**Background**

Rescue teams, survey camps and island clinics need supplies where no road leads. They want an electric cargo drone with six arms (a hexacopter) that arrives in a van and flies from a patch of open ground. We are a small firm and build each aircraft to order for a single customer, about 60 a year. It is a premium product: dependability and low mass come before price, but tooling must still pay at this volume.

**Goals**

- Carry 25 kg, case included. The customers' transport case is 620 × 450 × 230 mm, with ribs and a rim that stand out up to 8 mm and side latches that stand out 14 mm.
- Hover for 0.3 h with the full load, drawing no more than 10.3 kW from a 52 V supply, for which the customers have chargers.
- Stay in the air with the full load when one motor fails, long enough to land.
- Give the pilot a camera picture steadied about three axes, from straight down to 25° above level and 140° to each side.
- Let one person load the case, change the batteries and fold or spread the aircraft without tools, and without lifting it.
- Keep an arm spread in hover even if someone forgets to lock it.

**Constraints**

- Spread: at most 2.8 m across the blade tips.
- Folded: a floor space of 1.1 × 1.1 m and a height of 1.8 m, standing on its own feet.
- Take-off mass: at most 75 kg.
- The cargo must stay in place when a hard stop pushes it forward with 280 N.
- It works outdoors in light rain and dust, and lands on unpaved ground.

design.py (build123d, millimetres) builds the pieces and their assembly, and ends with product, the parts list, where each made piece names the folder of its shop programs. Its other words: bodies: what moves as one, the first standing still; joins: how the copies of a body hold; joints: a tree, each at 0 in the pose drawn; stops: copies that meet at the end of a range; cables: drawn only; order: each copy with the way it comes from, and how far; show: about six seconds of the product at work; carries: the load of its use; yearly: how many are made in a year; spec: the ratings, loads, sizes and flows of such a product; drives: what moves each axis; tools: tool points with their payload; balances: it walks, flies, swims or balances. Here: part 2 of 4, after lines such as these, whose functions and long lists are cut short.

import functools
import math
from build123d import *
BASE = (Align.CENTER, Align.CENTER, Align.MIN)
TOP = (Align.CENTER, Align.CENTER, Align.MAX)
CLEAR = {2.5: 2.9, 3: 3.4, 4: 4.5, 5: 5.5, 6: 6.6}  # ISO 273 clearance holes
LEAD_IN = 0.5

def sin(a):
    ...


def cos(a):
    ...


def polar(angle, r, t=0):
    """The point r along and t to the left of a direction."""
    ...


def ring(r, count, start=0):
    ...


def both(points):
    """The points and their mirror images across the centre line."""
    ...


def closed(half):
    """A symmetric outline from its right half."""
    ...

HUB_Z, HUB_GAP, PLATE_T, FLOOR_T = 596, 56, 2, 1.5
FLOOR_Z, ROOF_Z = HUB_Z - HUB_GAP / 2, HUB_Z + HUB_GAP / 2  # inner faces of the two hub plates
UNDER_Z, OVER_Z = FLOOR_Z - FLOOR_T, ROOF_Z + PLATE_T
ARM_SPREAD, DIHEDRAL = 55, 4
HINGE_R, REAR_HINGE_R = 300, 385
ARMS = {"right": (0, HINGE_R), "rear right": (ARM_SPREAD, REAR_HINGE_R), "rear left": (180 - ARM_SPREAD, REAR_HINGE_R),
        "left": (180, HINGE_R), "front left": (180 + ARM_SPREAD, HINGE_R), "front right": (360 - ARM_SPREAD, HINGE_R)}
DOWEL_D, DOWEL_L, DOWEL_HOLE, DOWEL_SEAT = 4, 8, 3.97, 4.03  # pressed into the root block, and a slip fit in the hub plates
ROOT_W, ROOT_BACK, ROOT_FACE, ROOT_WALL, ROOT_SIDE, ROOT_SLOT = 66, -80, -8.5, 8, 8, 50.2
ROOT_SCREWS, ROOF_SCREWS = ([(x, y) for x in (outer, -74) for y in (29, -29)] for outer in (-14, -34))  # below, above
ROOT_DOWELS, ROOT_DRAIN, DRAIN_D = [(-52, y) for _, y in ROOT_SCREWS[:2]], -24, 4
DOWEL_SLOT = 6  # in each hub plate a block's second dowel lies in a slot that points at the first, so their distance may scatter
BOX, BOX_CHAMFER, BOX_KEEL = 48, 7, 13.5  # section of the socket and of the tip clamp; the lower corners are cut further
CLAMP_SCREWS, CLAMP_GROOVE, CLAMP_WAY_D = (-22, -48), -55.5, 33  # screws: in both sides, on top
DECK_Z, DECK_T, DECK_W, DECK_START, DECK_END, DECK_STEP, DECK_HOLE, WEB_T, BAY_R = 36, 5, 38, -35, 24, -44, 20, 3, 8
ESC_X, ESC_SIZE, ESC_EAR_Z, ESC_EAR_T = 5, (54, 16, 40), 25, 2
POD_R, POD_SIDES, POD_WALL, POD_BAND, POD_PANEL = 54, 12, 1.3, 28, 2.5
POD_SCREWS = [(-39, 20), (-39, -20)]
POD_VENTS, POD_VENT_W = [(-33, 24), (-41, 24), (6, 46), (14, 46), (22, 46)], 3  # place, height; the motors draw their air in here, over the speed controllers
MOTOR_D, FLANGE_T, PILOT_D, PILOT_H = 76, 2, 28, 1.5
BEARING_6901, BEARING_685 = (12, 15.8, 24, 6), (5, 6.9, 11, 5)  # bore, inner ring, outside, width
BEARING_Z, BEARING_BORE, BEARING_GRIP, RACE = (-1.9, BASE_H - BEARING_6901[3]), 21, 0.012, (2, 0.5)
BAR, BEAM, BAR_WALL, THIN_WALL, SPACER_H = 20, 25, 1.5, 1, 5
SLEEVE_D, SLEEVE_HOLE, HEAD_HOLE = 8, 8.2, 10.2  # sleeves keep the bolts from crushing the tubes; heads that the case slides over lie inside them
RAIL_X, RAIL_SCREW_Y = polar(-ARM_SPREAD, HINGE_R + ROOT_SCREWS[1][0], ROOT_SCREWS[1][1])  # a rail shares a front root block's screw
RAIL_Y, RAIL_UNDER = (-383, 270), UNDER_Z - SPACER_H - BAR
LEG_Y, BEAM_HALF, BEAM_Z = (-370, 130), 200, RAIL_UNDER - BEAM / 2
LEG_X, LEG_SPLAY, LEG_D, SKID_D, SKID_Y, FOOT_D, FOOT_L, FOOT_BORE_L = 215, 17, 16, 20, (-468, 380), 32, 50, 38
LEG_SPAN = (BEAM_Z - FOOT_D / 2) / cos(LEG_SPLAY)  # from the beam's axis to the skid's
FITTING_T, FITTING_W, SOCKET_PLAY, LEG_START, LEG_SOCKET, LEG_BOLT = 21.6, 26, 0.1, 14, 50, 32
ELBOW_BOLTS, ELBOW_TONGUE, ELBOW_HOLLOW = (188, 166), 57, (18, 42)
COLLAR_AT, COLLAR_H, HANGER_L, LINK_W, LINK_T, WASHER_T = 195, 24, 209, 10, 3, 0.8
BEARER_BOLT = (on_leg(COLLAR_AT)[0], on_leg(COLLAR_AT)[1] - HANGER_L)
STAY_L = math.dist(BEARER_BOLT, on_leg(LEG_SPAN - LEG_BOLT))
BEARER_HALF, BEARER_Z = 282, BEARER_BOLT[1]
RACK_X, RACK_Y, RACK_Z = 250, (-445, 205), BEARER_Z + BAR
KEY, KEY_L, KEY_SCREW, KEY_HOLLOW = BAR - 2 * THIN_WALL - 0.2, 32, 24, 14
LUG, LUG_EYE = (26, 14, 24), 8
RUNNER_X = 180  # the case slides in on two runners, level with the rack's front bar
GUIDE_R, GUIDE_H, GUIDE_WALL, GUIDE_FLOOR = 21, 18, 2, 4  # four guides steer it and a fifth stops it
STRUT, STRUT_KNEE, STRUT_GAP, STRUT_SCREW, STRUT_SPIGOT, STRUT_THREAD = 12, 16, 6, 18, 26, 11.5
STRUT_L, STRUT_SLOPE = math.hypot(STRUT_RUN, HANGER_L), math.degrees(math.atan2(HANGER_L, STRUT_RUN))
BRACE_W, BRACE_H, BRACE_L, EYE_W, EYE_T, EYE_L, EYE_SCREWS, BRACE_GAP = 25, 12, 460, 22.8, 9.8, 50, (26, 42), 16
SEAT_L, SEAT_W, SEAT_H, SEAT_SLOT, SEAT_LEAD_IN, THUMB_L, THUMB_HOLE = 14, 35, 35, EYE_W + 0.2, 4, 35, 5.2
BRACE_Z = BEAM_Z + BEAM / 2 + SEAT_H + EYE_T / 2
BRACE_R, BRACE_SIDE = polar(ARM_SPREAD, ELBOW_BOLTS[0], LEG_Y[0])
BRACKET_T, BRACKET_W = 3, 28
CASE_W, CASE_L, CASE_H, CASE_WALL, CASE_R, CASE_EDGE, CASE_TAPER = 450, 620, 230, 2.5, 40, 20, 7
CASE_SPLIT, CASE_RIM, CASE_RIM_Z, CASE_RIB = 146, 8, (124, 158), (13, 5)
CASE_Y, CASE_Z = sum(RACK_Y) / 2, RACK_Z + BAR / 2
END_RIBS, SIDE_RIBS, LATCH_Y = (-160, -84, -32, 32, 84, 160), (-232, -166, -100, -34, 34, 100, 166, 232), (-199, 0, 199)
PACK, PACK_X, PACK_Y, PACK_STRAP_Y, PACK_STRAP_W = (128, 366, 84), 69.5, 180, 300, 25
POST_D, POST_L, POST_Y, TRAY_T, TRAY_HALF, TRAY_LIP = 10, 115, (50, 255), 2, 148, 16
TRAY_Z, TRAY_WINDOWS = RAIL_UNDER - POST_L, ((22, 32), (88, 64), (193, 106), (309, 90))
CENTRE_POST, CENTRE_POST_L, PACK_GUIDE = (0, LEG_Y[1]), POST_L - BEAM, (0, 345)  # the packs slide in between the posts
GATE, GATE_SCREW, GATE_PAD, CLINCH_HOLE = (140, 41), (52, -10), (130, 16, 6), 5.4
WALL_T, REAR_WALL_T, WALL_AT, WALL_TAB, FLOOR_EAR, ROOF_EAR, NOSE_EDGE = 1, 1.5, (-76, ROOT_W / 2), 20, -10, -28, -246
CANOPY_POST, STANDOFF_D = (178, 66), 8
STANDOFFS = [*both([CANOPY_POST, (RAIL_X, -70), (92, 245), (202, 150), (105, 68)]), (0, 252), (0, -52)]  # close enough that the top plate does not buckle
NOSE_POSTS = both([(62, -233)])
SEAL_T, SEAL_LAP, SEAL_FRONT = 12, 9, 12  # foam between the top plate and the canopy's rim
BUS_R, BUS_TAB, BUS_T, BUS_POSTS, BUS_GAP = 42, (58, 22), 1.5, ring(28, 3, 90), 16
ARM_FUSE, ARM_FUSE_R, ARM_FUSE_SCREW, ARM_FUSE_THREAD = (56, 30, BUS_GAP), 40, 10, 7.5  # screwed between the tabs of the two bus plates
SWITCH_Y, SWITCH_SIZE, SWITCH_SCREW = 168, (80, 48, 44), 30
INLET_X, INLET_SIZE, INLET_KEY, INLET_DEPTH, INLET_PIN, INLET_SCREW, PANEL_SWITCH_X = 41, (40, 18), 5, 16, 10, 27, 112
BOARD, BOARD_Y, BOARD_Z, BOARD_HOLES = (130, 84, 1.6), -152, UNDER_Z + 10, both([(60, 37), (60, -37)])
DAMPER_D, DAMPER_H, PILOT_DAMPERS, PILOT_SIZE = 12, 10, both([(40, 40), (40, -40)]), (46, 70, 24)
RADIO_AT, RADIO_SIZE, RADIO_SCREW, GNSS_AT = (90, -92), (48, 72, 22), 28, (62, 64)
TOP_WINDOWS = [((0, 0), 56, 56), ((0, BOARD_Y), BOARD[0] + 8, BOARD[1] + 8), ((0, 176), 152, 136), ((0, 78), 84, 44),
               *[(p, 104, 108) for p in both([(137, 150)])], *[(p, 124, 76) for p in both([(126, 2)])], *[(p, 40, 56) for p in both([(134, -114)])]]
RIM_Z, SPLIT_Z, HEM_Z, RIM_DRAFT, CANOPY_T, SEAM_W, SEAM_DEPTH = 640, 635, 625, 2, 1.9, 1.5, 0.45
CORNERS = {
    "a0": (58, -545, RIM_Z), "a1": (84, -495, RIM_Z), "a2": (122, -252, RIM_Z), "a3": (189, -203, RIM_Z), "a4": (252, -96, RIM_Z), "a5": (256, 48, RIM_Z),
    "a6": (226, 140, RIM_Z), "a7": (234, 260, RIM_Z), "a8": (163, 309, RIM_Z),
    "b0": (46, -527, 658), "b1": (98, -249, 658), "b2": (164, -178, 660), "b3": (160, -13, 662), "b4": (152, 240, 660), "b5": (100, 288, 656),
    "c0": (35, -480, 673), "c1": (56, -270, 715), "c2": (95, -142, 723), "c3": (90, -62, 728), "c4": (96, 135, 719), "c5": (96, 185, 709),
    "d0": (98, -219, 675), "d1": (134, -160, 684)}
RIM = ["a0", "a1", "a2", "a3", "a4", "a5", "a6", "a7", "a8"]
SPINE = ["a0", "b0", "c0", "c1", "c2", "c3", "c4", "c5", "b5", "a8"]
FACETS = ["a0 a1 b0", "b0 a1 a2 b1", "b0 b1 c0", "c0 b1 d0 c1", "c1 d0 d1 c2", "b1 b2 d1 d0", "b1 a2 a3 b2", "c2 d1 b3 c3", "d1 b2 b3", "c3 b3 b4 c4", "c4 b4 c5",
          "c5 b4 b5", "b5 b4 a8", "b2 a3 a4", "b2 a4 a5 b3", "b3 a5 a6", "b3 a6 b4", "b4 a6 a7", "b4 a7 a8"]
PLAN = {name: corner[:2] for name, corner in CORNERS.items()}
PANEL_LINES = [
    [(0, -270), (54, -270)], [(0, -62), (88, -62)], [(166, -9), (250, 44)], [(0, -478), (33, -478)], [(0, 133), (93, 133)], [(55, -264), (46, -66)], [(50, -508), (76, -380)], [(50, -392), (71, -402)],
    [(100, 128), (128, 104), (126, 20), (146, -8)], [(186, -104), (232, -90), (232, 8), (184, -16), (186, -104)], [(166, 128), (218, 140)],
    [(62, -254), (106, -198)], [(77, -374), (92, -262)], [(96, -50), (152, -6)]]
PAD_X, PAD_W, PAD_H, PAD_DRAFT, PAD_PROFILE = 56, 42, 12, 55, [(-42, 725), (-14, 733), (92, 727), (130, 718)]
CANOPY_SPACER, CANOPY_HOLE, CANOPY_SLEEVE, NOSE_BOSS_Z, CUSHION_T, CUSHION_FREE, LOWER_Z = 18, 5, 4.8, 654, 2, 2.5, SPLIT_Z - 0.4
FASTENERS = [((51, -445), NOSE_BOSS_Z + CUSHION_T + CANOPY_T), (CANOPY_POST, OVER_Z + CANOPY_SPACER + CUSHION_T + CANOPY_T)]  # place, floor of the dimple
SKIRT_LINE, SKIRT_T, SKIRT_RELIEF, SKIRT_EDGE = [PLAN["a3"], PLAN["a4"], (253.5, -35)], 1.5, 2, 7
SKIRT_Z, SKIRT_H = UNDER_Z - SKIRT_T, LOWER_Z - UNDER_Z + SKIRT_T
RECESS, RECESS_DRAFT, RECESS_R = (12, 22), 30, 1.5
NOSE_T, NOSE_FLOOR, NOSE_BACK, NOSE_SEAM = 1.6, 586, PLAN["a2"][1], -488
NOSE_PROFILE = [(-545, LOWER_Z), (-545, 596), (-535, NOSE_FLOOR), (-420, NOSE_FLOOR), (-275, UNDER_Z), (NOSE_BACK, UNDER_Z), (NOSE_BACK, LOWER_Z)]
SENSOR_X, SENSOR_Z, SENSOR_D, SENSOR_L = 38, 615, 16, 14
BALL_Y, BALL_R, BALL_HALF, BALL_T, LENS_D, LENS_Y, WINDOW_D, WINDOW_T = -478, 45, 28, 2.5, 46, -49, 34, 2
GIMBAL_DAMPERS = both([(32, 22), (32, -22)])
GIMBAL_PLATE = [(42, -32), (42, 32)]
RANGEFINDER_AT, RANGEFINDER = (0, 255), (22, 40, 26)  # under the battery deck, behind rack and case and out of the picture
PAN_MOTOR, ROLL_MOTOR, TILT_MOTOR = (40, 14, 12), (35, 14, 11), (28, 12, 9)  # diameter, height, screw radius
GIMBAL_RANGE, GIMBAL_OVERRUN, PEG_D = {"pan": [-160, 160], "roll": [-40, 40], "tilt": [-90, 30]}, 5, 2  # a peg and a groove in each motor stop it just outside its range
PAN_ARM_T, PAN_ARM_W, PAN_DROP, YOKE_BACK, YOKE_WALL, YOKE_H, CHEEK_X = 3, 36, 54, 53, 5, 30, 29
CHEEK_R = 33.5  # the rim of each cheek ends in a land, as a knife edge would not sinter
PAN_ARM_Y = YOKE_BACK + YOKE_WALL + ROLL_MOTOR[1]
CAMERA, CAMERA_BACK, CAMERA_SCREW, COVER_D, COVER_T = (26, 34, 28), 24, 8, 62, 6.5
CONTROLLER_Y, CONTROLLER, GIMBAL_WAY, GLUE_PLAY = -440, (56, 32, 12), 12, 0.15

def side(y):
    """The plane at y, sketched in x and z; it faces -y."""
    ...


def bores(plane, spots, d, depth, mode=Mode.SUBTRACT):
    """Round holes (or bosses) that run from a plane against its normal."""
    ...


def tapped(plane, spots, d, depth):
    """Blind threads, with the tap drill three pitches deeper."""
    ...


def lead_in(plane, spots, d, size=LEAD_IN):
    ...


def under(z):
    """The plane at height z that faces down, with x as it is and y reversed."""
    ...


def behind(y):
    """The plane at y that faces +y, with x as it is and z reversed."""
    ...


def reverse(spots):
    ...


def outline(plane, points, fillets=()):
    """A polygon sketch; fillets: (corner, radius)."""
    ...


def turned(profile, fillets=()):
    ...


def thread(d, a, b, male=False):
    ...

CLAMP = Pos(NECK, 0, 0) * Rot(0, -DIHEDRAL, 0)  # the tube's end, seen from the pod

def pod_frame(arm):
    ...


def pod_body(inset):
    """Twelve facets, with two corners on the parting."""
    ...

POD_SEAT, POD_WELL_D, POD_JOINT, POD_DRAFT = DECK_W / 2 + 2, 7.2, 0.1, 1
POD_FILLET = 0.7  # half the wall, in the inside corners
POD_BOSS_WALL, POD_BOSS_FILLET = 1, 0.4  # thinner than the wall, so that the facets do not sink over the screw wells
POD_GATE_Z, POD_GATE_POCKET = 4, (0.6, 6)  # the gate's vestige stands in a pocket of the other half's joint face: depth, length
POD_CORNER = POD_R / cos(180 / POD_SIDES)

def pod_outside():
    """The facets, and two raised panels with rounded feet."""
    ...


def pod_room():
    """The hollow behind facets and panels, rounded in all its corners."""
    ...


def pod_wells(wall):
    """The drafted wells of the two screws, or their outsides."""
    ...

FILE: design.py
def pod_openings():
    """For the two motors and the arm's clamp."""
    with BuildPart() as openings:
        Cylinder(MOTOR_D / 2 + 0.5, 4 * DECK_Z)
        with BuildSketch(Plane.YZ.offset(-MOTOR_D / 2 + 10)) as neck:
            Polygon((0, -BOX / 2 - 2.5), (BOX / 2 + 0.4, -BOX / 2 - 1), (BOX / 2 + 0.4, BOX / 2 + 1), (0, BOX / 2 + 2.5), align=None)
            fillet(neck.vertices().group_by(Axis.X)[-1], POD_FILLET)
        extrude(amount=-POD_R)
    return openings.part


def pod_vents():
    with BuildPart() as vents:
        with BuildSketch(side(0)):
            for x, height in POD_VENTS:
                with Locations((x, 0)):
                    SlotOverall(height, POD_VENT_W, rotation=90)
        extrude(amount=-POD_R - POD_PANEL)
    return vents.part


def make_pod_housing():
    """One side of the faceted pod; the other is the same piece turned over."""
    outside, room, bosses = pod_outside(), pod_room(), pod_wells(POD_BOSS_WALL) & pod_body(POD_WALL / 2)
    with BuildPart() as housing:
        add(outside)
        add(room, mode=Mode.SUBTRACT)
        add(pod_openings(), mode=Mode.SUBTRACT)
        add(bosses)
        fillet(housing.edges(Select.NEW), POD_BOSS_FILLET)
        add(pod_wells(0), mode=Mode.SUBTRACT)
        add(pod_vents(), mode=Mode.SUBTRACT)
        bores(side(0), POD_SCREWS, CLEAR[3], POD_SEAT)
        split(bisect_by=behind(POD_JOINT), keep=Keep.TOP)
        with BuildSketch(Plane.YZ.offset(POD_CORNER)):
            with Locations((POD_JOINT, -POD_GATE_Z)):
                SlotOverall(POD_GATE_POCKET[1], 2 * POD_GATE_POCKET[0], rotation=90)
        extrude(amount=2 * POD_WALL, both=True, mode=Mode.SUBTRACT)
    return housing.part


def make_speed_controller():
    with BuildPart() as esc:
        with Locations((0, ESC_SIZE[1] / 2, 0)):
            Box(*ESC_SIZE)
        fillet(esc.edges().filter_by(Axis.Y), 3)
        with BuildSketch(side(0)):
            SlotOverall(2 * ESC_EAR_Z + 8, 12, rotation=90)
        extrude(amount=-ESC_EAR_T)
        bores(side(0), [(0, ESC_EAR_Z), (0, -ESC_EAR_Z)], CLEAR[3], ESC_EAR_T)
    return esc.part


# ---- Brace

def make_brace():
    with BuildPart() as brace:
        with BuildSketch(Plane.YZ.offset(BRACE_GAP)):
            Rectangle(BRACE_W, BRACE_H)
            Rectangle(BRACE_W - 2 * THIN_WALL, BRACE_H - 2 * THIN_WALL, mode=Mode.SUBTRACT)
        extrude(amount=BRACE_L - 2 * BRACE_GAP)
        bores(Plane.XY.offset(BRACE_H / 2), BRACE_SCREWS, CLEAR[4], BRACE_H / 2)
    return brace.part


BRACE_SCREWS = [(x, 0) for s in EYE_SCREWS for x in (s, BRACE_L - s)]


def eye_profile():
    with BuildSketch() as profile:
        with Locations(((EYE_L - EYE_W / 2) / 2, 0)):
            SlotOverall(EYE_L + EYE_W / 2, EYE_W)
    return profile.sketch


def make_brace_eye():
    with BuildPart() as eye:
        extrude(eye_profile(), EYE_T / 2, both=True)
        bores(Plane.XY.offset(EYE_T / 2), [(0, 0)], CLEAR[5], EYE_T)
        bores(side(-EYE_W), [(0, 0)], THUMB_HOLE, 2 * EYE_W)
        bores(Plane.XY.offset(EYE_T / 2), [(x, 0) for x in EYE_SCREWS], 4, EYE_T)
    return eye.part


SEAT_PIN_Z, SEAT_TOP, SEAT_THREAD = SEAT_H + EYE_T / 2, SEAT_H + EYE_T + 1 + SEAT_LEAD_IN, 12


def seat_profile():
    ears = both([(SEAT_L / 2, SEAT_TOP)])
    return outline(Plane.XZ, [(-SEAT_L / 2, 0), (SEAT_L / 2, 0), *ears], [(p, 3) for p in ears])


def make_brace_seat():
    """A fork whose chamfered ears gather the brace's inner eye; one ear is tapped for the thumb screw."""
    with BuildPart() as seat:
        extrude(seat_profile(), SEAT_W / 2, both=True)
        slot = closed([(SEAT_SLOT / 2, SEAT_H), (SEAT_SLOT / 2, SEAT_TOP - SEAT_LEAD_IN), (SEAT_SLOT / 2 + SEAT_LEAD_IN, SEAT_TOP)])
        extrude(outline(Plane.YZ, slot), SEAT_L, both=True, mode=Mode.SUBTRACT)
        bores(side(-SEAT_W), [(0, SEAT_PIN_Z)], THUMB_HOLE, SEAT_W)
        bores(side(0), [(0, SEAT_PIN_Z)], 5, SEAT_W)
        tapped(under(0), [(0, 0)], 5, SEAT_THREAD)
    return seat.part


BRACKET_BOLT = pod_frame("right") * CLAMP * Pos(CLAMP_SCREWS[0], 0, 0)
BRACKET_DROP = BRACKET_BOLT.position.Z - BRACE_Z - EYE_T / 2 - SPACER_H  # from the side screw to the flange's underside
BRACKET_EYE = (BRACE_R + BRACE_L - BRACKET_BOLT.position.X, -BRACE_SIDE - BOX / 2)
BRACKET_TAIL = (BRACKET_EYE[0] - EYE_SCREWS[0], BRACKET_EYE[1])  # a second screw keeps the brace from swinging about its eye


def bracket_flange():
    """Seen from above, from the end of the bend to the brace's eye."""
    (x, y), start = BRACKET_EYE, 2 * BRACKET_T
    nose = [(x + 10, y - 9), (x + 10, y + 10)]
    return outline(Plane.XY, [(-BRACKET_W / 2, start), (BRACKET_W / 2, start), (BRACKET_W / 2, start + 4), *nose, (BRACKET_TAIL[0] - 6, y + 10), (-BRACKET_W / 2, start + 8)], [(p, 8) for p in nose])


@functools.cache
def make_brace_bracket_left():
    t = BRACKET_T
    with BuildPart() as bracket:
        with BuildSketch(Plane.YZ):
            with Locations((2 * t, 2 * t - BRACKET_DROP)):
                Circle(2 * t)
                Circle(t, mode=Mode.SUBTRACT)
                Rectangle(2 * t, 2 * t, align=Align.MAX, mode=Mode.INTERSECT)
        extrude(amount=BRACKET_W / 2, both=True)
        with BuildSketch(side(0)):
            Circle(BRACKET_W / 2)
            Rectangle(BRACKET_W, BRACKET_DROP - 2 * t, align=(Align.CENTER, Align.MAX))
        extrude(amount=-t)
        extrude(Pos(0, 0, -BRACKET_DROP) * bracket_flange(), t)
        bores(side(0), [(0, 0)], CLEAR[4], t)
        for place, d in ((BRACKET_EYE, 5), (BRACKET_TAIL, 4)):
            bores(Plane.XY.offset(t - BRACKET_DROP), [place], CLEAR[d], t)
    return bracket.part


def make_brace_bracket_right():
    with BuildPart() as bracket:
        add(make_brace_bracket_left())
        mirror(about=Plane.XZ, mode=Mode.REPLACE)
    return bracket.part



def wall_ends(k):
    """The wall between arm k and the next one."""
    (a, r), (b, s) = list(ARMS.values())[k], list(ARMS.values())[(k + 1) % len(ARMS)]
    return polar(a, r + WALL_AT[0], WALL_AT[1]), polar(b, s + WALL_AT[0], -WALL_AT[1])


def wall_frame(k):
    """x along the wall, y into the hub."""
    (ax, ay), (bx, by) = wall_ends(k)
    return Pos((ax + bx) / 2, (ay + by) / 2) * Rot(0, 0, math.degrees(math.atan2(by - ay, bx - ax)))


def wall_t(k):
    """The rear wall carries the sockets, and is thicker."""
    return REAR_WALL_T if k == 1 else WALL_T


def wall_length(k):
    return math.dist(*wall_ends(k)) - 2


def wall_tabs(k):
    return both([(wall_length(k) * 0.3, 0)])


ROOT_HOLES, ROOF_HOLES, DOWEL_HOLES, DRAINS = ([polar(a, r + x, y) for a, r in ARMS.values() for x, y in spots] for spots in (ROOT_SCREWS, ROOF_SCREWS, ROOT_DOWELS[:1], [(ROOT_DRAIN, 0)]))
HUB_CORNERS = [p for k in range(len(ARMS)) for p in wall_ends(k)]


def hub_outline(ear_end, holes):
    with BuildSketch() as hub:
        Polygon(*HUB_CORNERS, align=None)
        offset(amount=4.5)
        with Locations((0, NOSE_EDGE)):
            Rectangle(RAIL_X * 2 - 20, 60, align=(Align.CENTER, Align.MIN))
        with Locations(*[Rot(0, 0, a) * Pos(r + ear_end, 0) for a, r in ARMS.values()]):
            RectangleRounded(-ROOT_BACK, ROOT_W + 2, 2, align=(Align.MAX, Align.CENTER))
        for k in range(len(ARMS)):
            with Locations(*[wall_frame(k) * Pos(*tab) for tab in wall_tabs(k)]):
                Rectangle(WALL_TAB + 0.4, wall_t(k) + 0.5, mode=Mode.SUBTRACT)
        with Locations(*holes, *STANDOFFS, *NOSE_POSTS):
            Circle(CLEAR[4] / 2, mode=Mode.SUBTRACT)
    return hub.sketch


DECK_POSTS = both([(RAIL_X, y) for y in POST_Y])
SWITCH_HOLES = both([(SWITCH_SCREW, SWITCH_Y)])
BOARD_SPACERS = [(x, y + BOARD_Y) for x, y in BOARD_HOLES]
RADIO_HOLES = both([(RADIO_AT[0], RADIO_AT[1] + s * RADIO_SCREW) for s in (1, -1)])


def dowel_slots():
    """Their flanks face along the arm, so both dowels of a block take its thrust."""
    with BuildSketch() as slots:
        with Locations(*[Rot(0, 0, a) * Pos(r, 0) * Pos(*ROOT_DOWELS[1]) for a, r in ARMS.values()]):
            SlotOverall(DOWEL_SLOT, DOWEL_SEAT, rotation=90)
    return slots.sketch


def make_bottom_plate(reamed=True):
    """Closed against spray; what comes in along the leads drains under the root blocks."""
    top = Plane.XY.offset(FLOOR_T)
    with BuildPart() as plate:
        extrude(hub_outline(FLOOR_EAR, ROOT_HOLES), FLOOR_T)
        bores(top, DECK_POSTS + BUS_POSTS + SWITCH_HOLES, CLEAR[4], FLOOR_T)
        bores(top, both([(RAIL_X, LEG_Y[1])]), CLEAR[5], FLOOR_T)
        bores(top, BOARD_SPACERS, 4.2, FLOOR_T)
        bores(top, DRAINS, DRAIN_D, FLOOR_T)
        if reamed:
            bores(top, DOWEL_HOLES, DOWEL_SEAT, FLOOR_T)
            extrude(dowel_slots(), FLOOR_T, mode=Mode.SUBTRACT)
    return plate.part


def make_top_plate(reamed=True):
    top = Plane.XY.offset(PLATE_T)
    with BuildPart() as plate:
        extrude(hub_outline(ROOF_EAR, ROOF_HOLES), PLATE_T)
        with BuildSketch():  # tongues close the root blocks up to their horns
            with Locations(*[Rot(0, 0, a) * Pos(r + ROOT_FACE - ROOT_WALL - 0.3, 0) for a, r in ARMS.values()]):
                RectangleRounded(30, ROOT_W - 2 * ROOT_SIDE - 0.6, 8.5, align=(Align.MAX, Align.CENTER))
        extrude(amount=PLATE_T)
        with BuildSketch():
            for middle, width, length in TOP_WINDOWS:
                with Locations(middle):
                    RectangleRounded(width, length, 12)
        extrude(amount=PLATE_T, mode=Mode.SUBTRACT)
        bores(top, PILOT_DAMPERS + RADIO_HOLES, CLEAR[3], PLATE_T)
        bores(top, both([GNSS_AT]), CLEAR[4], PLATE_T)
        if reamed:
            bores(top, DOWEL_HOLES, DOWEL_SEAT, PLATE_T)
            extrude(dowel_slots(), PLATE_T, mode=Mode.SUBTRACT)
    return plate.part


def wall_sketch(k):
    with BuildSketch() as wall:
        Rectangle(wall_length(k), HUB_GAP)
        with Locations(*wall_tabs(k)):
            Rectangle(WALL_TAB, HUB_GAP + 2 * FLOOR_T)
    return wall.sketch


def make_wall(k):
    with BuildPart() as wall:
        extrude(wall_sketch(k), WALL_T)
    return wall.part


def make_long_wall():
    return make_wall(0)


def make_short_wall():
    return make_wall(5)


def make_front_wall():
    return make_wall(4)


INLET_SCREWS = both([(INLET_X + s * INLET_SCREW, 0) for s in (1, -1)])


def keyed(grow):
    """The section of the battery connector: its plus end, toward +x, is bevelled, so that it mates one way only."""
    x, y, cut = INLET_SIZE[0] / 2 + grow, INLET_SIZE[1] / 2 + grow, INLET_KEY + grow * (2 - math.sqrt(2))
    square = [(-x, y), (-x, -y)]
    return outline(Plane.XY, [*square, (x - cut, -y), (x, cut - y), (x, y - cut), (x - cut, y)], [(p, 1 + grow) for p in square])


def make_rear_wall():
    top = Plane.XY.offset(REAR_WALL_T)
    with BuildPart() as wall:
        extrude(wall_sketch(1), REAR_WALL_T)
        for place in both([(INLET_X, 0)]):
            extrude(Pos(*place) * keyed(2.3), REAR_WALL_T, mode=Mode.SUBTRACT)
        bores(top, INLET_SCREWS, CLEAR[3], REAR_WALL_T)
        bores(top, both([(PANEL_SWITCH_X, 0)]), 16.2, REAR_WALL_T)
    return wall.part


POST_THREAD = 12


def make_post(d, length):
    with BuildPart() as post:
        Cylinder(d / 2, length, align=BASE)
        chamfer(post.edges().filter_by(GeomType.CIRCLE), LEAD_IN)
        tapped(Plane.XY.offset(length), [(0, 0)], 4, POST_THREAD)
        tapped(under(0), [(0, 0)], 4, POST_THREAD)
    return post.part


def make_standoff():
    return make_post(STANDOFF_D, HUB_GAP)


def make_deck_post():
    return make_post(POST_D, POST_L)


def make_centre_post():
    return make_post(STANDOFF_D, CENTRE_POST_L)


ARM_FUSE_HOLES = [polar(a, ARM_FUSE_R + ARM_FUSE_SCREW) for a, _ in ARMS.values()]


def make_bus_plate():
    """A tab for each arm's fuse block, and one that the feed is soldered to."""
    with BuildPart() as bus:
        with BuildSketch():
            Circle(BUS_R)
            with Locations(*[Rot(0, 0, a) for a in [90, *[a for a, _ in ARMS.values()]]]):
                RectangleRounded(*BUS_TAB, 2, align=(Align.MIN, Align.CENTER))
            Circle(18, mode=Mode.SUBTRACT)
        extrude(amount=BUS_T)
        bores(Plane.XY.offset(BUS_T), BUS_POSTS + ARM_FUSE_HOLES, CLEAR[4], BUS_T)
    return bus.part


def make_power_board():
    with BuildPart() as board:
        Box(*BOARD, align=BASE)
        bores(Plane.XY.offset(BOARD[2]), BOARD_HOLES, 3.2, BOARD[2])
    return board.part


def make_controller_tray():
    with BuildPart() as tray:
        with BuildSketch():
            RectangleRounded(PILOT_SIZE[0] + 6, PILOT_SIZE[1], 4)
            for angle in (45, -45):
                SlotCenterToCenter(2 * math.hypot(*PILOT_DAMPERS[0]), DAMPER_D + 2, rotation=angle)
        extrude(amount=PLATE_T)
        bores(Plane.XY.offset(PLATE_T), PILOT_DAMPERS, CLEAR[3], PLATE_T)
    return tray.part


TRAY_Y = (PACK_Y - PACK[1] / 2, PACK_Y + PACK[1] / 2)


def deck_floor():
    """Slots for the straps, and windows that cool the packs."""
    with BuildSketch() as floor:
        with Locations((0, PACK_Y)):
            Rectangle(2 * TRAY_HALF, PACK[1])
        with Locations((0, PACK_STRAP_Y)):
            Rectangle(2 * PACK_X - PACK[0], PACK_STRAP_W + 2, mode=Mode.SUBTRACT)
        with Locations(*both([(PACK_X + PACK[0] / 2 + 2, PACK_STRAP_Y)])):
            Rectangle(4, PACK_STRAP_W + 2, mode=Mode.SUBTRACT)
        for y, length in TRAY_WINDOWS:
            with Locations(*both([(PACK_X, y)])):
                RectangleRounded(PACK[0] - 24, length, 10, mode=Mode.SUBTRACT)
        with Locations(*DECK_POSTS, CENTRE_POST, PACK_GUIDE):
            Circle(CLEAR[4] / 2, mode=Mode.SUBTRACT)
    return floor.sketch


def bent_lip(t, length):
    """The section of a right-angled bend about the origin, inner radius t, and the leg that hangs from it."""
    with BuildSketch() as lip:
        Circle(2 * t)
        Circle(t, mode=Mode.SUBTRACT)
        Rectangle(2 * t, 2 * t, align=Align.MIN, mode=Mode.INTERSECT)
        with Locations((t, 0)):
            Rectangle(t, length, align=(Align.MIN, Align.MAX))
    return lip.sketch


def make_battery_deck():
    """The front lip turns up and stops the packs; the rear one turns down and takes the gate. z = 0 is the underside."""
    t = TRAY_T
    with BuildPart() as deck:
        extrude(deck_floor(), t)
        for frame in (Pos(TRAY_Y[1], -t), Pos(TRAY_Y[0], 2 * t) * Rot(0, 0, 180)):
            extrude(Plane.YZ.location * frame * bent_lip(t, TRAY_LIP), TRAY_HALF, both=True)
        bores(side(TRAY_Y[1] + t), both([GATE_SCREW]), CLINCH_HOLE, t)
        bores(Plane.XY.offset(t), RANGEFINDER_HOLES, CLEAR[3], t)
    return deck.part


def make_pack_gate():
    """Stands behind both packs; its screws lie on y = 0."""
    with BuildPart() as gate:
        with BuildSketch():
            with Locations((0, -TRAY_LIP / 2)):
                RectangleRounded(*GATE, 6, align=(Align.CENTER, Align.MIN))
        extrude(amount=TRAY_T)
        bores(Plane.XY.offset(TRAY_T), both([(GATE_SCREW[0], 0)]), CLEAR[4], TRAY_T)
    return gate.part



def facet(points):
    a, b, c, *rest = map(Vector, points)
    if not rest or abs((b - a).cross(c - a).normalized().dot(rest[0] - a)) < 1e-6:
        return Face(Wire.make_polygon(points))
    return Face.make_surface_from_curves(Edge.make_line(a, b), Edge.make_line(rest[0], c))


def canopy_facets():
    """Each facet as its corners; the rim flares by its draft and runs on past the trim line."""
    corner = lambda name, s: (s * CORNERS[name][0], *CORNERS[name][1:])
    plan = closed([PLAN[name] for name in RIM])
    rim, hem = [(*p, RIM_Z) for p in plan], [(*p, HEM_Z) for p in moved_in(plan, (HEM_Z - RIM_Z) * sin(RIM_DRAFT))]
    facets = [[corner(name, s) for name in names.split()] for names in FACETS for s in (1, -1)]
    facets += [[corner(a, -1), corner(a, 1), corner(b, 1), corner(b, -1)] for a, b in zip(SPINE, SPINE[1:])]
    return [*facets, *[[hem[k - 1], hem[k], rim[k], rim[k - 1]] for k in range(len(rim))], hem]


@functools.cache
def canopy_body(inset=0):
    """The faceted shape, with every facet moved inward."""
    facets, normals, moved = canopy_facets(), {}, {}
    for points in facets:
        for k, p in enumerate(points):
            n = (Vector(points[k - 1]) - Vector(p)).cross(Vector(points[(k + 1) % len(points)]) - Vector(p)).normalized()
            normals.setdefault(p, []).append((n * math.copysign(1, n.Z), 0 if points is facets[-1] else inset))
    for p, faces in normals.items():
        shift = Vector()
        for _ in range(100):
            shift -= sum((n * (n.dot(shift) + depth) for n, depth in faces), Vector()) / len(faces)
        moved[p] = (p[0] + shift.X, p[1] + shift.Y, p[2] + shift.Z * (p[2] > HEM_Z))
    return Solid(Shell([*[facet([moved[p] for p in points]) for points in facets[:-1]], Face(Wire.make_polygon([moved[p] for p in facets[-1]]))])).fix()

def moved_in(points, inset):
    """A polygon with each side moved inward."""
    turn = math.copysign(1, sum(a[0] * b[1] - a[1] * b[0] for a, b in zip(points, [*points[1:], points[0]])))
    normals = [Vector(a[1] - b[1], b[0] - a[0]).normalized() * turn for a, b in zip(points, [*points[1:], points[0]])]
    moved = [Vector(p) + (m + n) * (inset / (1 + m.dot(n))) for p, m, n in zip(points, [normals[-1], *normals], normals)]
    return [(p.X, p.Y) for p in moved]


def upright(sketch):
    """A plan outline, drawn up through the whole canopy."""
    with BuildPart() as prism:
        extrude(Pos(0, 0, UNDER_Z - 100) * sketch, 300, dir=(0, 0, 1))
    return prism.part


def strokes(lines, width):
    """Lines of the right half and their mirror images, as strips."""
    with BuildSketch() as strips:
        for line in lines:
            for s in (1, -1):
                for (ax, ay), (bx, by) in zip(line, line[1:]):
                    with Locations((s * (ax + bx) / 2, (ay + by) / 2)):
                        Rectangle(math.dist((ax, ay), (bx, by)) + width, width, rotation=math.degrees(math.atan2(by - ay, s * (bx - ax))))
    return strips.sketch


def dimple(inset):
    wider = 0.55 * inset
    with BuildPart() as hollow:
        with BuildSketch(Plane.XY.offset(-inset)):
            RectangleRounded(RECESS[0] + 2 * wider, RECESS[1] + 2 * wider, 3 + wider)
        extrude(amount=32, taper=-RECESS_DRAFT)
        fillet(hollow.edges().group_by(Axis.Z)[0], RECESS_R + inset)
    return hollow.part


def canopy_form(inset):
    """One face of the sheet: the facets, two pads raised over the satellite receivers, and four screw dimples."""
    with BuildPart() as form:
        add(canopy_body(inset))
        for s in (1, -1):
            with BuildPart():
                for y, z in PAD_PROFILE:
                    with BuildSketch(side(y)):
                        with Locations((s * PAD_X, z - inset)):
                            Trapezoid(PAD_W + 2 * PAD_H * sin(PAD_DRAFT) / cos(PAD_DRAFT) - 0.55 * inset, PAD_H, 90 - PAD_DRAFT, align=(Align.CENTER, Align.MAX))
                loft(ruled=True)
        for spot, floor in FASTENERS:
            with Locations(*[(*p, floor) for p in both([spot])]):
                add(dimple(inset), mode=Mode.SUBTRACT)
    return form.part


def make_canopy():
    outside, inside = canopy_form(0), canopy_form(CANOPY_T)
    seams = upright(strokes(PANEL_LINES, SEAM_W)) - canopy_body(SEAM_DEPTH)
    with BuildPart() as canopy:
        add(outside)
        add(inside, mode=Mode.SUBTRACT)
        split(bisect_by=Plane.XY.offset(SPLIT_Z), keep=Keep.TOP)
        add(seams, mode=Mode.SUBTRACT)
        for spot, floor in FASTENERS:
            bores(Plane.XY.offset(floor + 1), both([spot]), CANOPY_HOLE, 2 * CANOPY_T)
    return canopy.part


def make_canopy_seal():
    """Lies on the top plate and fills the gap to the canopy's rim, from the nose's back wall to the tail."""
    with BuildPart() as seal:
        with BuildSketch():
            add(outline(Plane.XY, moved_in(closed([PLAN[name] for name in RIM[2:]]), CANOPY_T - 0.5)))
            add(outline(Plane.XY, moved_in(HUB_CORNERS, SEAL_LAP)), mode=Mode.SUBTRACT)
            with Locations((0, NOSE_BACK + SEAL_FRONT + 2)):
                RectangleRounded(2 * NOSE_POSTS[0][0] + 50, 80, 6, align=(Align.CENTER, Align.MIN), mode=Mode.SUBTRACT)
        extrude(amount=SEAL_T)
    return seal.part


SKIRT_HOLES = [polar(-ARM_SPREAD, HINGE_R + ROOT_SCREWS[2][0], ROOT_SCREWS[2][1]), (HINGE_R + ROOT_SCREWS[3][0], ROOT_SCREWS[3][1])]


def skirt_folds():
    """Frame and half length of each wall of the right skirt: x along its outer face, y into the hub."""
    return [(Pos((ax + bx) / 2, (ay + by) / 2) * Rot(0, 0, math.degrees(math.atan2(by - ay, bx - ax))), math.dist((ax, ay), (bx, by)) / 2 - SKIRT_RELIEF)
            for (ax, ay), (bx, by) in zip(SKIRT_LINE, SKIRT_LINE[1:])]


def skirt_floor():
    """Reaches under the hub to a screw of each neighbouring root block."""
    x, y = HINGE_R + ROOT_SCREWS[2][0], ROOT_SCREWS[2][1] - SKIRT_EDGE
    inner = [(x + 2 * SKIRT_EDGE, -y), (x - SKIRT_EDGE, -y), polar(-ARM_SPREAD, x - SKIRT_EDGE, y), polar(-ARM_SPREAD, x + 2 * SKIRT_EDGE, y)]
    folds = [tuple((frame * Pos(s * half, 2 * SKIRT_T)).position)[:2] for frame, half in skirt_folds() for s in (-1, 1)]
    with BuildSketch() as floor:
        add(outline(Plane.XY, [*folds, *inner], [(p, 5) for p in inner]))
        with Locations(*SKIRT_HOLES):
            Circle(CLEAR[4] / 2, mode=Mode.SUBTRACT)
    return floor.sketch


@functools.cache
def make_skirt_right():
    """Closes the flank between the front and side arms; z = 0 is its underside."""
    t = SKIRT_T
    with BuildPart() as skirt:
        extrude(skirt_floor(), t)
        for frame, half in skirt_folds():
            extrude(frame * Plane.YZ.location * Pos(2 * t, 2 * t) * Rot(0, 0, 180) * bent_lip(t, SKIRT_H - 2 * t), half, both=True)
    return skirt.part


def make_skirt_left():
    with BuildPart() as skirt:
        add(make_skirt_right())
        mirror(about=Plane.YZ, mode=Mode.REPLACE)
    return skirt.part


def sensor_frames():
    """Two sensors look ahead and two look out of the nose's corners; z points out."""
    (ax, ay), (bx, by) = PLAN["a0"], PLAN["a1"]
    return [Plane(spot, z_dir=way).location for s in (1, -1) for spot, way in (((s * SENSOR_X, ay, SENSOR_Z), (0, -1, 0)), ((s * (ax + bx) / 2, (ay + by) / 2, SENSOR_Z), (s * (by - ay), ax - bx, 0)))]


def nose_body(inset):
    with BuildPart() as body:
        with BuildSketch(Plane.YZ):
            Polygon(*[(y, z + 2 * inset * (z == LOWER_Z)) for y, z in NOSE_PROFILE], align=None)
            if inset:
                offset(amount=-inset, kind=Kind.INTERSECTION)
        extrude(amount=RAIL_X, both=True)
        add(upright(outline(Plane.XY, moved_in(closed([PLAN[name] for name in RIM[:3]]), inset))), mode=Mode.INTERSECT)
    return body.part


INSERT_D, INSERT_L = 5, 6


def make_nose_shell():
    outside, room = nose_body(0), nose_body(NOSE_T)
    seam = upright(strokes([[(NOSE_POSTS[0][0], NOSE_SEAM), (RAIL_X, NOSE_SEAM)]], SEAM_W)) - nose_body(SEAM_DEPTH)
    bosses, floor = both([FASTENERS[0][0]]), Plane.XY.offset(NOSE_FLOOR + NOSE_T)
    with BuildPart() as nose:
        add(outside)
        add(room, mode=Mode.SUBTRACT)
        bores(Plane.XY.offset(NOSE_BOSS_Z), bosses, 11, NOSE_BOSS_Z - NOSE_FLOOR - 1, Mode.ADD)
        with Locations(*[(x, y + 9, HUB_Z) for x, y in NOSE_POSTS]):  # posts that stand between the hub plates
            Box(12, 9 + NOSE_POSTS[0][1] - NOSE_BACK + 1, HUB_GAP, align=(Align.CENTER, Align.MAX, Align.CENTER))
        for x, _ in NOSE_POSTS:
            extrude(outline(Plane.YZ.offset(x), [(NOSE_BACK - 1, ROOF_Z), (NOSE_BACK - 1, FLOOR_Z), (-275, FLOOR_Z), (-400, NOSE_FLOOR - 1)]), NOSE_T / 2, both=True)
        add(seam, mode=Mode.SUBTRACT)
        for frame in sensor_frames():
            bores(Plane(frame).offset(-1), [(0, 0)], SENSOR_D + 5, 7, Mode.ADD)
            bores(Plane(frame), [(0, 0)], SENSOR_D + 0.2, SENSOR_L)
        bores(Plane.XY.offset(NOSE_BOSS_Z), bosses, INSERT_D, INSERT_L + 3)
        bores(Plane.XY.offset(ROOF_Z), NOSE_POSTS, INSERT_D, INSERT_L + 4)
        bores(under(FLOOR_Z), reverse(NOSE_POSTS), INSERT_D, INSERT_L + 4)
        bores(floor, [(x, y + BALL_Y) for x, y in GIMBAL_DAMPERS], CLEAR[3], NOSE_T)
        bores(floor, [(0, BALL_Y)], 20, NOSE_T)
    return nose.part


# ---- Gimbal

def motor_holes(motor):
    return both([(motor[2], 0)])


RANGEFINDER_HOLES = [(RANGEFINDER_AT[0], RANGEFINDER_AT[1] + s * 14) for s in (1, -1)]


def make_gimbal_plate():
    top = Plane.XY.offset(PLATE_T)
    with BuildPart() as plate:
        extrude(outline(Plane.XY, closed(GIMBAL_PLATE), [(p, 4) for p in both(GIMBAL_PLATE)]), PLATE_T)
        bores(top, GIMBAL_DAMPERS, CLEAR[3], PLATE_T)
        bores(top, motor_holes(PAN_MOTOR), CLEAR[2.5], PLATE_T)
        bores(top, [(0, 0)], GIMBAL_WAY, PLATE_T)
    return plate.part


PAN_WIRE_Z, PAN_WIRE_D = 28, GIMBAL_WAY


def make_pan_arm():
    t = PAN_ARM_T
    with BuildPart() as arm:
        with BuildSketch(Plane.XY.offset(PAN_DROP)):
            Circle(PAN_ARM_W / 2)
            Rectangle(PAN_ARM_W, PAN_ARM_Y - t, align=(Align.CENTER, Align.MIN))
        extrude(amount=-t)
        extrude(Plane.YZ.location * Pos(PAN_ARM_Y - t, PAN_DROP - 2 * t) * bent_lip(t, PAN_DROP - 2 * t), PAN_ARM_W / 2, both=True)
        bores(side(PAN_ARM_Y), [(0, 0)], PAN_ARM_W, t, Mode.ADD)
        for plane, motor in ((Plane.XY.offset(PAN_DROP), PAN_MOTOR), (side(PAN_ARM_Y), ROLL_MOTOR)):
            bores(plane, motor_holes(motor), CLEAR[2.5], t)
            bores(plane, [(0, 0)], PAN_WIRE_D, t)
        bores(side(PAN_ARM_Y), [(0, PAN_WIRE_Z)], PAN_WIRE_D, t)
    return arm.part


TILT_SCREWS = [(0, s * TILT_MOTOR[2]) for s in (1, -1)]
# The tilt axle's journal slides into the 685 bearing up to its shoulder, with 0.03 of play, and is bonded; nothing is pressed once the camera is in the ball
AXLE_D, AXLE_L, AXLE_JOURNAL_D, AXLE_LEAD_IN = 6, 11, BEARING_685[0] - 0.03, 0.4


def axle_outside():
    journal, tip = AXLE_JOURNAL_D / 2, BEARING_685[3]
    return [(journal - AXLE_LEAD_IN, tip), (journal, tip - AXLE_LEAD_IN), (journal, 0), (AXLE_D / 2, 0), (AXLE_D / 2, -AXLE_L)]


def make_tilt_axle():
    """z = 0 is the shoulder, which meets the inner ring only."""
    with BuildPart() as axle:
        turned([(0, BEARING_685[3]), *axle_outside(), (0, -AXLE_L)])
    return axle.part


def make_roll_yoke():
    """Two cheeks that complete the ball, joined behind it; the motor's cheek is hollow."""
    with BuildPart() as yoke:
        Sphere(BALL_R, rotation=(0, 90, 0))
        Cylinder(CHEEK_R, 3 * BALL_R, rotation=(0, 90, 0), mode=Mode.INTERSECT)
        with Locations((0, YOKE_BACK + YOKE_WALL, 0)):
            Box(2 * CHEEK_X + 2 * YOKE_WALL, YOKE_BACK - 5, YOKE_H, align=(Align.CENTER, Align.MAX, Align.CENTER))
        with Locations((0, YOKE_BACK, 0)):
            Box(2 * CHEEK_X, 4 * BALL_R, 4 * BALL_R, align=(Align.CENTER, Align.MAX, Align.CENTER), mode=Mode.SUBTRACT)
        with BuildPart(mode=Mode.SUBTRACT):
            Sphere(BALL_R - 2, rotation=(0, 90, 0))
            split(bisect_by=Plane.YZ.offset(CHEEK_X + 3), keep=Keep.TOP)
        wall = Plane.YZ.offset(CHEEK_X + 3)
        bores(wall, TILT_SCREWS, CLEAR[2.5], 3)
        bores(wall, [(0, 0)], 8, 3)
        bores(Plane.YZ.offset(BALL_R), TILT_SCREWS, 5.5, BALL_R - CHEEK_X - 3)
        bores(Plane.YZ.offset(-CHEEK_X), [(0, 0)], AXLE_D + GLUE_PLAY, BALL_R)
        bores(side(YOKE_BACK), motor_holes(ROLL_MOTOR), CLEAR[2.5], YOKE_WALL)
        bores(side(YOKE_BACK), [(0, 0)], 10, YOKE_WALL)
        with Locations((CHEEK_X + 4, 20, 0)):  # wire channel into the motor's cheek
            Box(8, YOKE_BACK - 20, 6, align=(Align.CENTER, Align.MIN, Align.CENTER), mode=Mode.SUBTRACT)
    return yoke.part


TILT_SEAT = CHEEK_X - TILT_MOTOR[1]
CAMERA_SCREWS = [(0, s * CAMERA_SCREW) for s in (1, -1)]


def make_camera_ball():
    with BuildPart() as room:
        Sphere(BALL_R - BALL_T, rotation=(0, 90, 0))
        Box(2 * (BALL_HALF - BALL_T), 2 * BALL_R, 2 * BALL_R, mode=Mode.INTERSECT)
        bores(Plane.YZ.offset(BALL_HALF), [(0, 0)], TILT_MOTOR[0] + 7, BALL_HALF - TILT_SEAT + BALL_T)
        bores(side(CAMERA_BACK), CAMERA_SCREWS, 10, BALL_R)
    with BuildPart() as ball:
        Sphere(BALL_R, rotation=(0, 90, 0))
        Box(2 * BALL_HALF, 2 * BALL_R, 2 * BALL_R, mode=Mode.INTERSECT)
        bores(side(LENS_Y), [(0, 0)], LENS_D, 20, Mode.ADD)
        add(room.part, mode=Mode.SUBTRACT)
        bores(side(LENS_Y), [(0, 0)], LENS_D - 6, 1.5)
        bores(side(LENS_Y), [(0, 0)], WINDOW_D + 1, 2.5 + WINDOW_T)
        bores(side(LENS_Y), [(0, 0)], WINDOW_D - 8, 20)
        bores(Plane.YZ.offset(BALL_HALF), [(0, 0)], TILT_MOTOR[0] + 2, BALL_HALF - TILT_SEAT)
        bores(Plane.YZ.offset(TILT_SEAT), TILT_SCREWS, CLEAR[2.5], BALL_T)
        bores(Plane.YZ.offset(TILT_SEAT), [(0, 0)], 8, BALL_T)
        bores(Plane.YZ.offset(BALL_T - BALL_HALF), [(0, 0)], COVER_D, BALL_T)
        bores(side(CAMERA_BACK), CAMERA_SCREWS, CLEAR[2.5], BALL_R)
        bores(side(CAMERA_BACK + 2.5), CAMERA_SCREWS, 5.5, BALL_R)
    return ball.part


COVER_BORE, COVER_BOSS_D = BEARING_685[2] - 2, BEARING_685[2] + 5


def cover_outside():
    r = COVER_D / 2 - GLUE_PLAY
    return [(COVER_BOSS_D / 2, COVER_T), (COVER_BOSS_D / 2, BALL_T), (r, BALL_T), (r, 0)]


def cover_inside():
    seat = (BEARING_685[2] - BEARING_GRIP) / 2  # for a 685 bearing
    return [(seat + 0.3, 0), (seat, 0.3), (seat, BEARING_685[3]), (COVER_BORE / 2, BEARING_685[3])]


def make_ball_cover():
    """Closes the ball's left side and carries the tilt bearing; z points into the ball."""
    with BuildPart() as cover:
        turned([*cover_outside(), *cover_inside(), (COVER_BORE / 2, COVER_T)])
    return cover.part


def make_gimbal_motor(motor, axis, rotor):
    """Hollow-shaft motor with encoder and end stops: the stator's foot at z = 0, the bell's face on top."""
    d, height, _ = motor
    track, (first, last) = d / 2 - PEG_D, GIMBAL_RANGE[axis]
    with BuildPart() as half:
        with Locations((0, 0, height / 2 * rotor)):
            Cylinder(d / 2, height / 2 - 0.3 * (not rotor), align=BASE)
        with Locations((0, 0, height / 2 - 3)):
            Cylinder(5 + 0.03 * (not rotor), 3, align=BASE, mode=Mode.ADD if rotor else Mode.SUBTRACT)
        if rotor:
            bores(Plane.XY.offset(height / 2), [(0, track)], PEG_D, 1.6, Mode.ADD)
        else:
            with BuildSketch(Plane.XY.offset(height / 2)):
                with BuildLine(mode=Mode.PRIVATE):
                    groove = CenterArc((0, 0), track, 90 + first - GIMBAL_OVERRUN, last - first + 2 * GIMBAL_OVERRUN)
                SlotArc(groove.edge(), PEG_D + 0.2)
            extrude(amount=1.8, dir=(0, 0, -1), mode=Mode.SUBTRACT)
        bores(Plane.XY.offset(height), [(0, 0)], 7, height)
        bores(Plane.XY.offset(height) if rotor else under(0), motor_holes(motor), 2.5, 5)
    return half.part


def motor_threads(motor, rotor):
    return [thread(2.5, (x, y, motor[1] * rotor), (x, y, motor[1] - 5 if rotor else 5)) for x, y in motor_holes(motor)]


def make_camera():
    with BuildPart() as camera:
        with Locations((0, CAMERA_BACK, 0)):
            Box(*CAMERA, align=(Align.CENTER, Align.MAX, Align.CENTER))
        bores(side(CAMERA_BACK - CAMERA[1] - 18), [(0, 0)], 22, 18, Mode.ADD)
        bores(side(CAMERA_BACK - CAMERA[1] - 18), [(0, 0)], 15, 2)
        bores(behind(CAMERA_BACK), CAMERA_SCREWS, 2.5, 5)
    return camera.part


# ---- Landing gear and rack

def make_bar(size, start, end, upright_holes=(), cross_holes=(), mitred=False, wall=BAR_WALL):
    """Square tube along x; holes: (place, diameter in the lower or front wall, diameter in the other)."""
    with BuildPart() as bar:
        with BuildSketch(Plane.YZ.offset(start - size / 2 * mitred)):
            Rectangle(size, size)
            Rectangle(size - 2 * wall, size - 2 * wall, mode=Mode.SUBTRACT)
        extrude(amount=end - start + size * mitred)
        if mitred:
            extrude(outline(Plane.XY, [(start - size, -size), (end + size, -size), (end - size, size), (start + size, size)]), size, both=True, mode=Mode.INTERSECT)
        for planes, holes in (((under(-size), Plane.XY.offset(size)), upright_holes), ((side(-size), behind(size)), cross_holes)):
            for x, *diameters in holes:
                for plane, d in zip(planes, diameters):
                    bores(plane, [(x, 0)], d, size)
    return bar.part


RACK_HALF = (RACK_Y[1] - RACK_Y[0]) / 2


def pair(x, *diameters):
    return [(x, *diameters), (-x, *diameters)]


PLAIN, SLEEVED, SUNK = (CLEAR[5], CLEAR[5]), (SLEEVE_HOLE, CLEAR[5]), (CLEAR[5], HEAD_HOLE)
BEARER_Y, RUNNER_HALF = LEG_Y[1] - CASE_Y, RACK_HALF - BAR / 2 - 0.5
RAIL = (BAR, *RAIL_Y, [(y, *SLEEVED) for y in LEG_Y] + [(y, SLEEVE_HOLE, CLEAR[4]) for y in (RAIL_SCREW_Y, STANDOFFS[2][1], *POST_Y)])
CROSS_BEAM = (BEAM, -BEAM_HALF, BEAM_HALF, [*pair(RAIL_X, *SLEEVED), *pair(ELBOW_BOLTS[0], *PLAIN), *pair(ELBOW_BOLTS[1], *PLAIN), (0, CLEAR[4], SLEEVE_HOLE)])
BEARER = (BAR, -BEARER_HALF, BEARER_HALF, pair(RACK_X, *SLEEVED) + pair(RUNNER_X, *SLEEVED), pair(BEARER_BOLT[0], SLEEVE_HOLE, CLEAR[4]), False, THIN_WALL)
RUNNER = (BAR, -RUNNER_HALF, RUNNER_HALF, pair(BEARER_Y, *SUNK), (), False, THIN_WALL)
RACK_SIDE = (BAR, -RACK_HALF, RACK_HALF, pair(RACK_HALF - KEY_SCREW, *PLAIN) + pair(BEARER_Y, *SLEEVED), (), True, THIN_WALL)
RACK_END = (BAR, -RACK_X, RACK_X, [*pair(RACK_X - KEY_SCREW, *PLAIN), (0, *SUNK)], (), True, THIN_WALL)
STRUT_TUBE = (STRUT, STRUT_GAP, STRUT_L - STRUT_GAP, (), [(x, CLEAR[3], CLEAR[3]) for x in (STRUT_SCREW, STRUT_L - STRUT_SCREW)], False, THIN_WALL)


def make_rail():
    return make_bar(*RAIL)


def make_cross_beam():
    return make_bar(*CROSS_BEAM)


def make_bearer():
    return make_bar(*BEARER)


def make_rack_side():
    return make_bar(*RACK_SIDE)


def make_rack_end():
    return make_bar(*RACK_END)


def make_runner():
    return make_bar(*RUNNER)


def make_rack_strut():
    return make_bar(*STRUT_TUBE)


STRUT_PLUG = STRUT - 2 * THIN_WALL - 0.2


def on_strut(x, z):
    a, b = polar(STRUT_SLOPE, x, z)
    return (a + STRUT_KNEE, b)


def strut_end_profile():
    """x runs along the screw from the seat, and bends up into the tube."""
    half = STRUT_PLUG / 2
    mitre = half * sin(STRUT_SLOPE / 2) / cos(STRUT_SLOPE / 2)
    tips, throat = [on_strut(STRUT_SPIGOT, -half), on_strut(STRUT_SPIGOT, half)], (STRUT_KNEE - mitre, half)
    return outline(Plane.XZ, [(0, -half), (STRUT_KNEE + mitre, -half), *tips, throat, (0, half)], [(throat, 5.5), *[(p, 2) for p in tips]])


def make_strut_end():
    with BuildPart() as end:
        extrude(strut_end_profile(), STRUT_PLUG / 2, both=True)
        bores(side(-STRUT), [on_strut(STRUT_SCREW, 0)], CLEAR[3], 2 * STRUT)
        tapped(Plane.ZY, [(0, 0)], 4, STRUT_THREAD)
    return end.part


def make_case_guide():
    """Its round side, toward -x, faces the case; the flat one lies flush with the rack's bar."""
    with BuildPart() as guide:
        with BuildSketch():
            Circle(GUIDE_R)
            split(bisect_by=Plane.YZ.offset(BAR / 2), keep=Keep.BOTTOM)
        extrude(amount=GUIDE_H)
        with BuildSketch(Plane.XY.offset(GUIDE_FLOOR)):
            Circle(GUIDE_R - GUIDE_WALL)
        extrude(amount=GUIDE_H, mode=Mode.SUBTRACT)
        bores(Plane.XY.offset(GUIDE_FLOOR), [(0, 0)], CLEAR[5], GUIDE_FLOOR)
    return guide.part


def make_round_tube(d, start, end, holes):
    """Roll-wrapped carbon tube, supplied cut and drilled."""
    with BuildPart() as tube:
        with BuildSketch(Plane.YZ.offset(start)):
            Circle(d / 2)
            Circle(d / 2 - BAR_WALL, mode=Mode.SUBTRACT)
        extrude(amount=end - start)
        bores(side(-d), [(x, 0) for x in holes], CLEAR[4], 2 * d)
    return tube.part


def make_leg():
    return make_round_tube(LEG_D, LEG_START, LEG_SPAN - LEG_START, (LEG_BOLT, COLLAR_AT, LEG_SPAN - LEG_BOLT))


def make_skid():
    return make_round_tube(SKID_D, *SKID_Y, LEG_Y)


def elbow_profile():
    """x runs down the leg; the tongue goes into the cross beam."""
    tongue = lambda x, z: polar(90 - LEG_SPLAY, x, z)
    half, t = FITTING_W / 2 - 1, FITTING_T / 2
    inner, outer = ((t + half * sin(LEG_SPLAY) * -1) / cos(LEG_SPLAY), -half), (-(t - half * sin(LEG_SPLAY)) / cos(LEG_SPLAY), half)
    tips = [tongue(-ELBOW_TONGUE, t), tongue(-ELBOW_TONGUE, -t)]
    return outline(Plane.XZ, [inner, (LEG_SOCKET, -half), (LEG_SOCKET, half), outer, *tips], [(inner, 5.5), (outer, 12), (tips[0], 2), (tips[1], 2)])


ELBOW_TOP = Plane(Rot(0, LEG_SPLAY - 90, 0) * Pos(0, 0, FITTING_T / 2))
ELBOW_TIP = Plane(Rot(0, LEG_SPLAY - 90, 0) * Pos(-ELBOW_TONGUE, 0, 0) * Rot(0, -90, 0))
ELBOW_HOLES = [(x - LEG_X, 0) for x in ELBOW_BOLTS]


def leg_socket(start, end):
    """The bore for a leg, open at x = start."""
    mouth = Plane((start, 0, 0), z_dir=(start - end, 0, 0))
    bores(mouth, [(0, 0)], LEG_D + SOCKET_PLAY, abs(end - start))
    lead_in(mouth, [(0, 0)], LEG_D + SOCKET_PLAY)


def make_leg_elbow():
    with BuildPart() as elbow:
        extrude(elbow_profile(), FITTING_T / 2, both=True)
        leg_socket(LEG_SOCKET, LEG_START)
        bores(side(-FITTING_T), [(LEG_BOLT, 0)], CLEAR[4], 2 * FITTING_T)
        bores(ELBOW_TOP, ELBOW_HOLES, CLEAR[5], FITTING_T)
        bores(ELBOW_TIP, [(0, 0)], ELBOW_HOLLOW[0], ELBOW_HOLLOW[1])
        with Locations(ELBOW_TIP.offset(-ELBOW_HOLLOW[1]).location):  # the drill's point
            Cone(0, ELBOW_HOLLOW[0] / 2, 0.3 * ELBOW_HOLLOW[0], align=TOP, mode=Mode.SUBTRACT)
    return elbow.part


def collar_profile():
    with BuildSketch(Plane.YZ) as profile:
        RectangleRounded(FITTING_T, FITTING_T, 5)
    return profile.sketch


def make_leg_collar():
    with BuildPart() as collar:
        extrude(collar_profile(), COLLAR_H / 2, both=True)
        leg_socket(COLLAR_H / 2, -COLLAR_H / 2)
        bores(side(-FITTING_T), [(0, 0)], CLEAR[4], 2 * FITTING_T)
    return collar.part


def tee_profile():
    half = FITTING_W / 2
    heel = [(half, -half), (half, half)]
    return outline(Plane.XZ, [*heel, (-LEG_START, half), (-LEG_SOCKET, half - 2), (-LEG_SOCKET, 2 - half), (-LEG_START, -half)], [(p, 8) for p in heel])


def make_skid_tee():
    with BuildPart() as tee:
        extrude(tee_profile(), FITTING_T / 2, both=True)
        leg_socket(-LEG_SOCKET, -LEG_START)
        bores(side(-FITTING_T), [(0, 0)], SKID_D + SOCKET_PLAY, 2 * FITTING_T)
        lead_in(side(-FITTING_T / 2), [(0, 0)], SKID_D + SOCKET_PLAY)
        bores(side(-FITTING_T), [(-LEG_BOLT, 0)], CLEAR[4], 2 * FITTING_T)
        bores(Plane.XY.offset(FITTING_W), [(0, 0)], CLEAR[4], 2 * FITTING_W)
    return tee.part


def make_foot():
    """Pushed over the skid's end, which lies at z = 0."""
    r, tip, bore = FOOT_D / 2, FOOT_L - FOOT_BORE_L, SKID_D / 2 - 0.2
    with BuildPart() as foot:
        turned([(0, 0), (bore, 0), (bore, 1 - FOOT_BORE_L), (bore + 1, -FOOT_BORE_L), (r - 2, -FOOT_BORE_L), (r, 4 - FOOT_BORE_L), (r, tip - 4), (r - 7, tip - 4), (r - 8, tip), (0, tip)],
               [((r, tip - 4), 4), ((r - 8, tip), 2)])
    return foot.part


def make_link(length):
    with BuildPart() as link:
        with BuildSketch():
            with Locations((length / 2, 0)):
                Rectangle(length, LINK_W - 2)
            with Locations((0, 0), (length, 0)):
                Circle(LINK_W / 2 + 2)
                Circle(CLEAR[4] / 2, mode=Mode.SUBTRACT)
        extrude(amount=LINK_T)
    return link.part


def make_rack_hanger():
    return make_link(HANGER_L)


def make_rack_stay():
    return make_link(STAY_L)


KEY_HOLES, KEY_RELIEF = [(KEY_SCREW, 0), (0, KEY_SCREW)], 7
KEY_EYES, KEY_EYE_D = ring(14, 4)[:2], 10  # lighten the legs inside the tubes


def key_profile():
    h = KEY / 2
    tips = [(KEY_L, -h), (KEY_L, h), (h, KEY_L), (-h, KEY_L)]
    return outline(Plane.XY, [(-h, -h), *tips[:2], (h, h), *tips[2:]], [(p, 2) for p in tips])


def make_corner_key():
    with BuildPart() as key:
        extrude(key_profile(), KEY / 2, both=True)
        bores(Plane.XY.offset(KEY / 2), [(KEY / 2, KEY / 2)], KEY_RELIEF, KEY)
        bores(Plane.XY.offset(KEY / 2), [(0, 0)], KEY_HOLLOW, KEY)
        bores(Plane.XY.offset(KEY / 2), KEY_EYES, KEY_EYE_D, KEY)
        bores(Plane.XY.offset(KEY / 2), KEY_HOLES, CLEAR[5], KEY)
    return key.part


def lug_profile():
    half, tips = LUG[0] / 2, both([(LUG[0] / 2 - 3, -LUG[2])])
    return outline(Plane.XZ, [(half, 0), (-half, 0), *tips[::-1]], [(p, 4) for p in tips])


LUG_EYE_Z, LUG_THREAD = -17, 14


def make_tie_lug():
    """Hangs under the rack and takes a lashing hook."""
    with BuildPart() as lug:
        extrude(lug_profile(), LUG[1] / 2, both=True)
        bores(side(-LUG[1]), [(0, LUG_EYE_Z)], LUG_EYE, 2 * LUG[1])
        bores(Plane.XY, [(0, 0)], 5, -LUG_EYE_Z)
    return lug.part


# ---- Case and straps

def case_plan(z, grow):
    with BuildSketch(Plane.XY.offset(z)) as plan:
        RectangleRounded(CASE_W + 2 * grow, CASE_L + 2 * grow, CASE_R + grow)
    return plan.sketch


def case_tub(grow):
    with BuildPart() as tub:
        loft([case_plan(max(-grow, 0), grow - CASE_TAPER), case_plan(CASE_SPLIT, grow)])
        fillet(tub.edges().group_by(Axis.Z)[0], 12 + min(grow, 0))
    return tub.part


def case_dome(grow):
    with BuildPart() as dome:
        extrude(case_plan(CASE_SPLIT, grow), CASE_H - CASE_SPLIT + grow)
        fillet(dome.edges().group_by(Axis.Z)[-1], CASE_EDGE + grow)
    return dome.part


def case_ribs(body):
    """The strips of a larger body that stand as ribs on the ends and sides."""
    with BuildPart() as ribs:
        with BuildSketch():
            with Locations(*[(x, s * CASE_L / 2) for x in END_RIBS for s in (1, -1)]):
                RectangleRounded(CASE_RIB[0], 96, 5)
            with Locations(*both([(CASE_W / 2, y) for y in SIDE_RIBS])):
                RectangleRounded(156, CASE_RIB[0], 5)
        extrude(amount=2 * CASE_H)
        add(body, mode=Mode.INTERSECT)
    return ribs.part
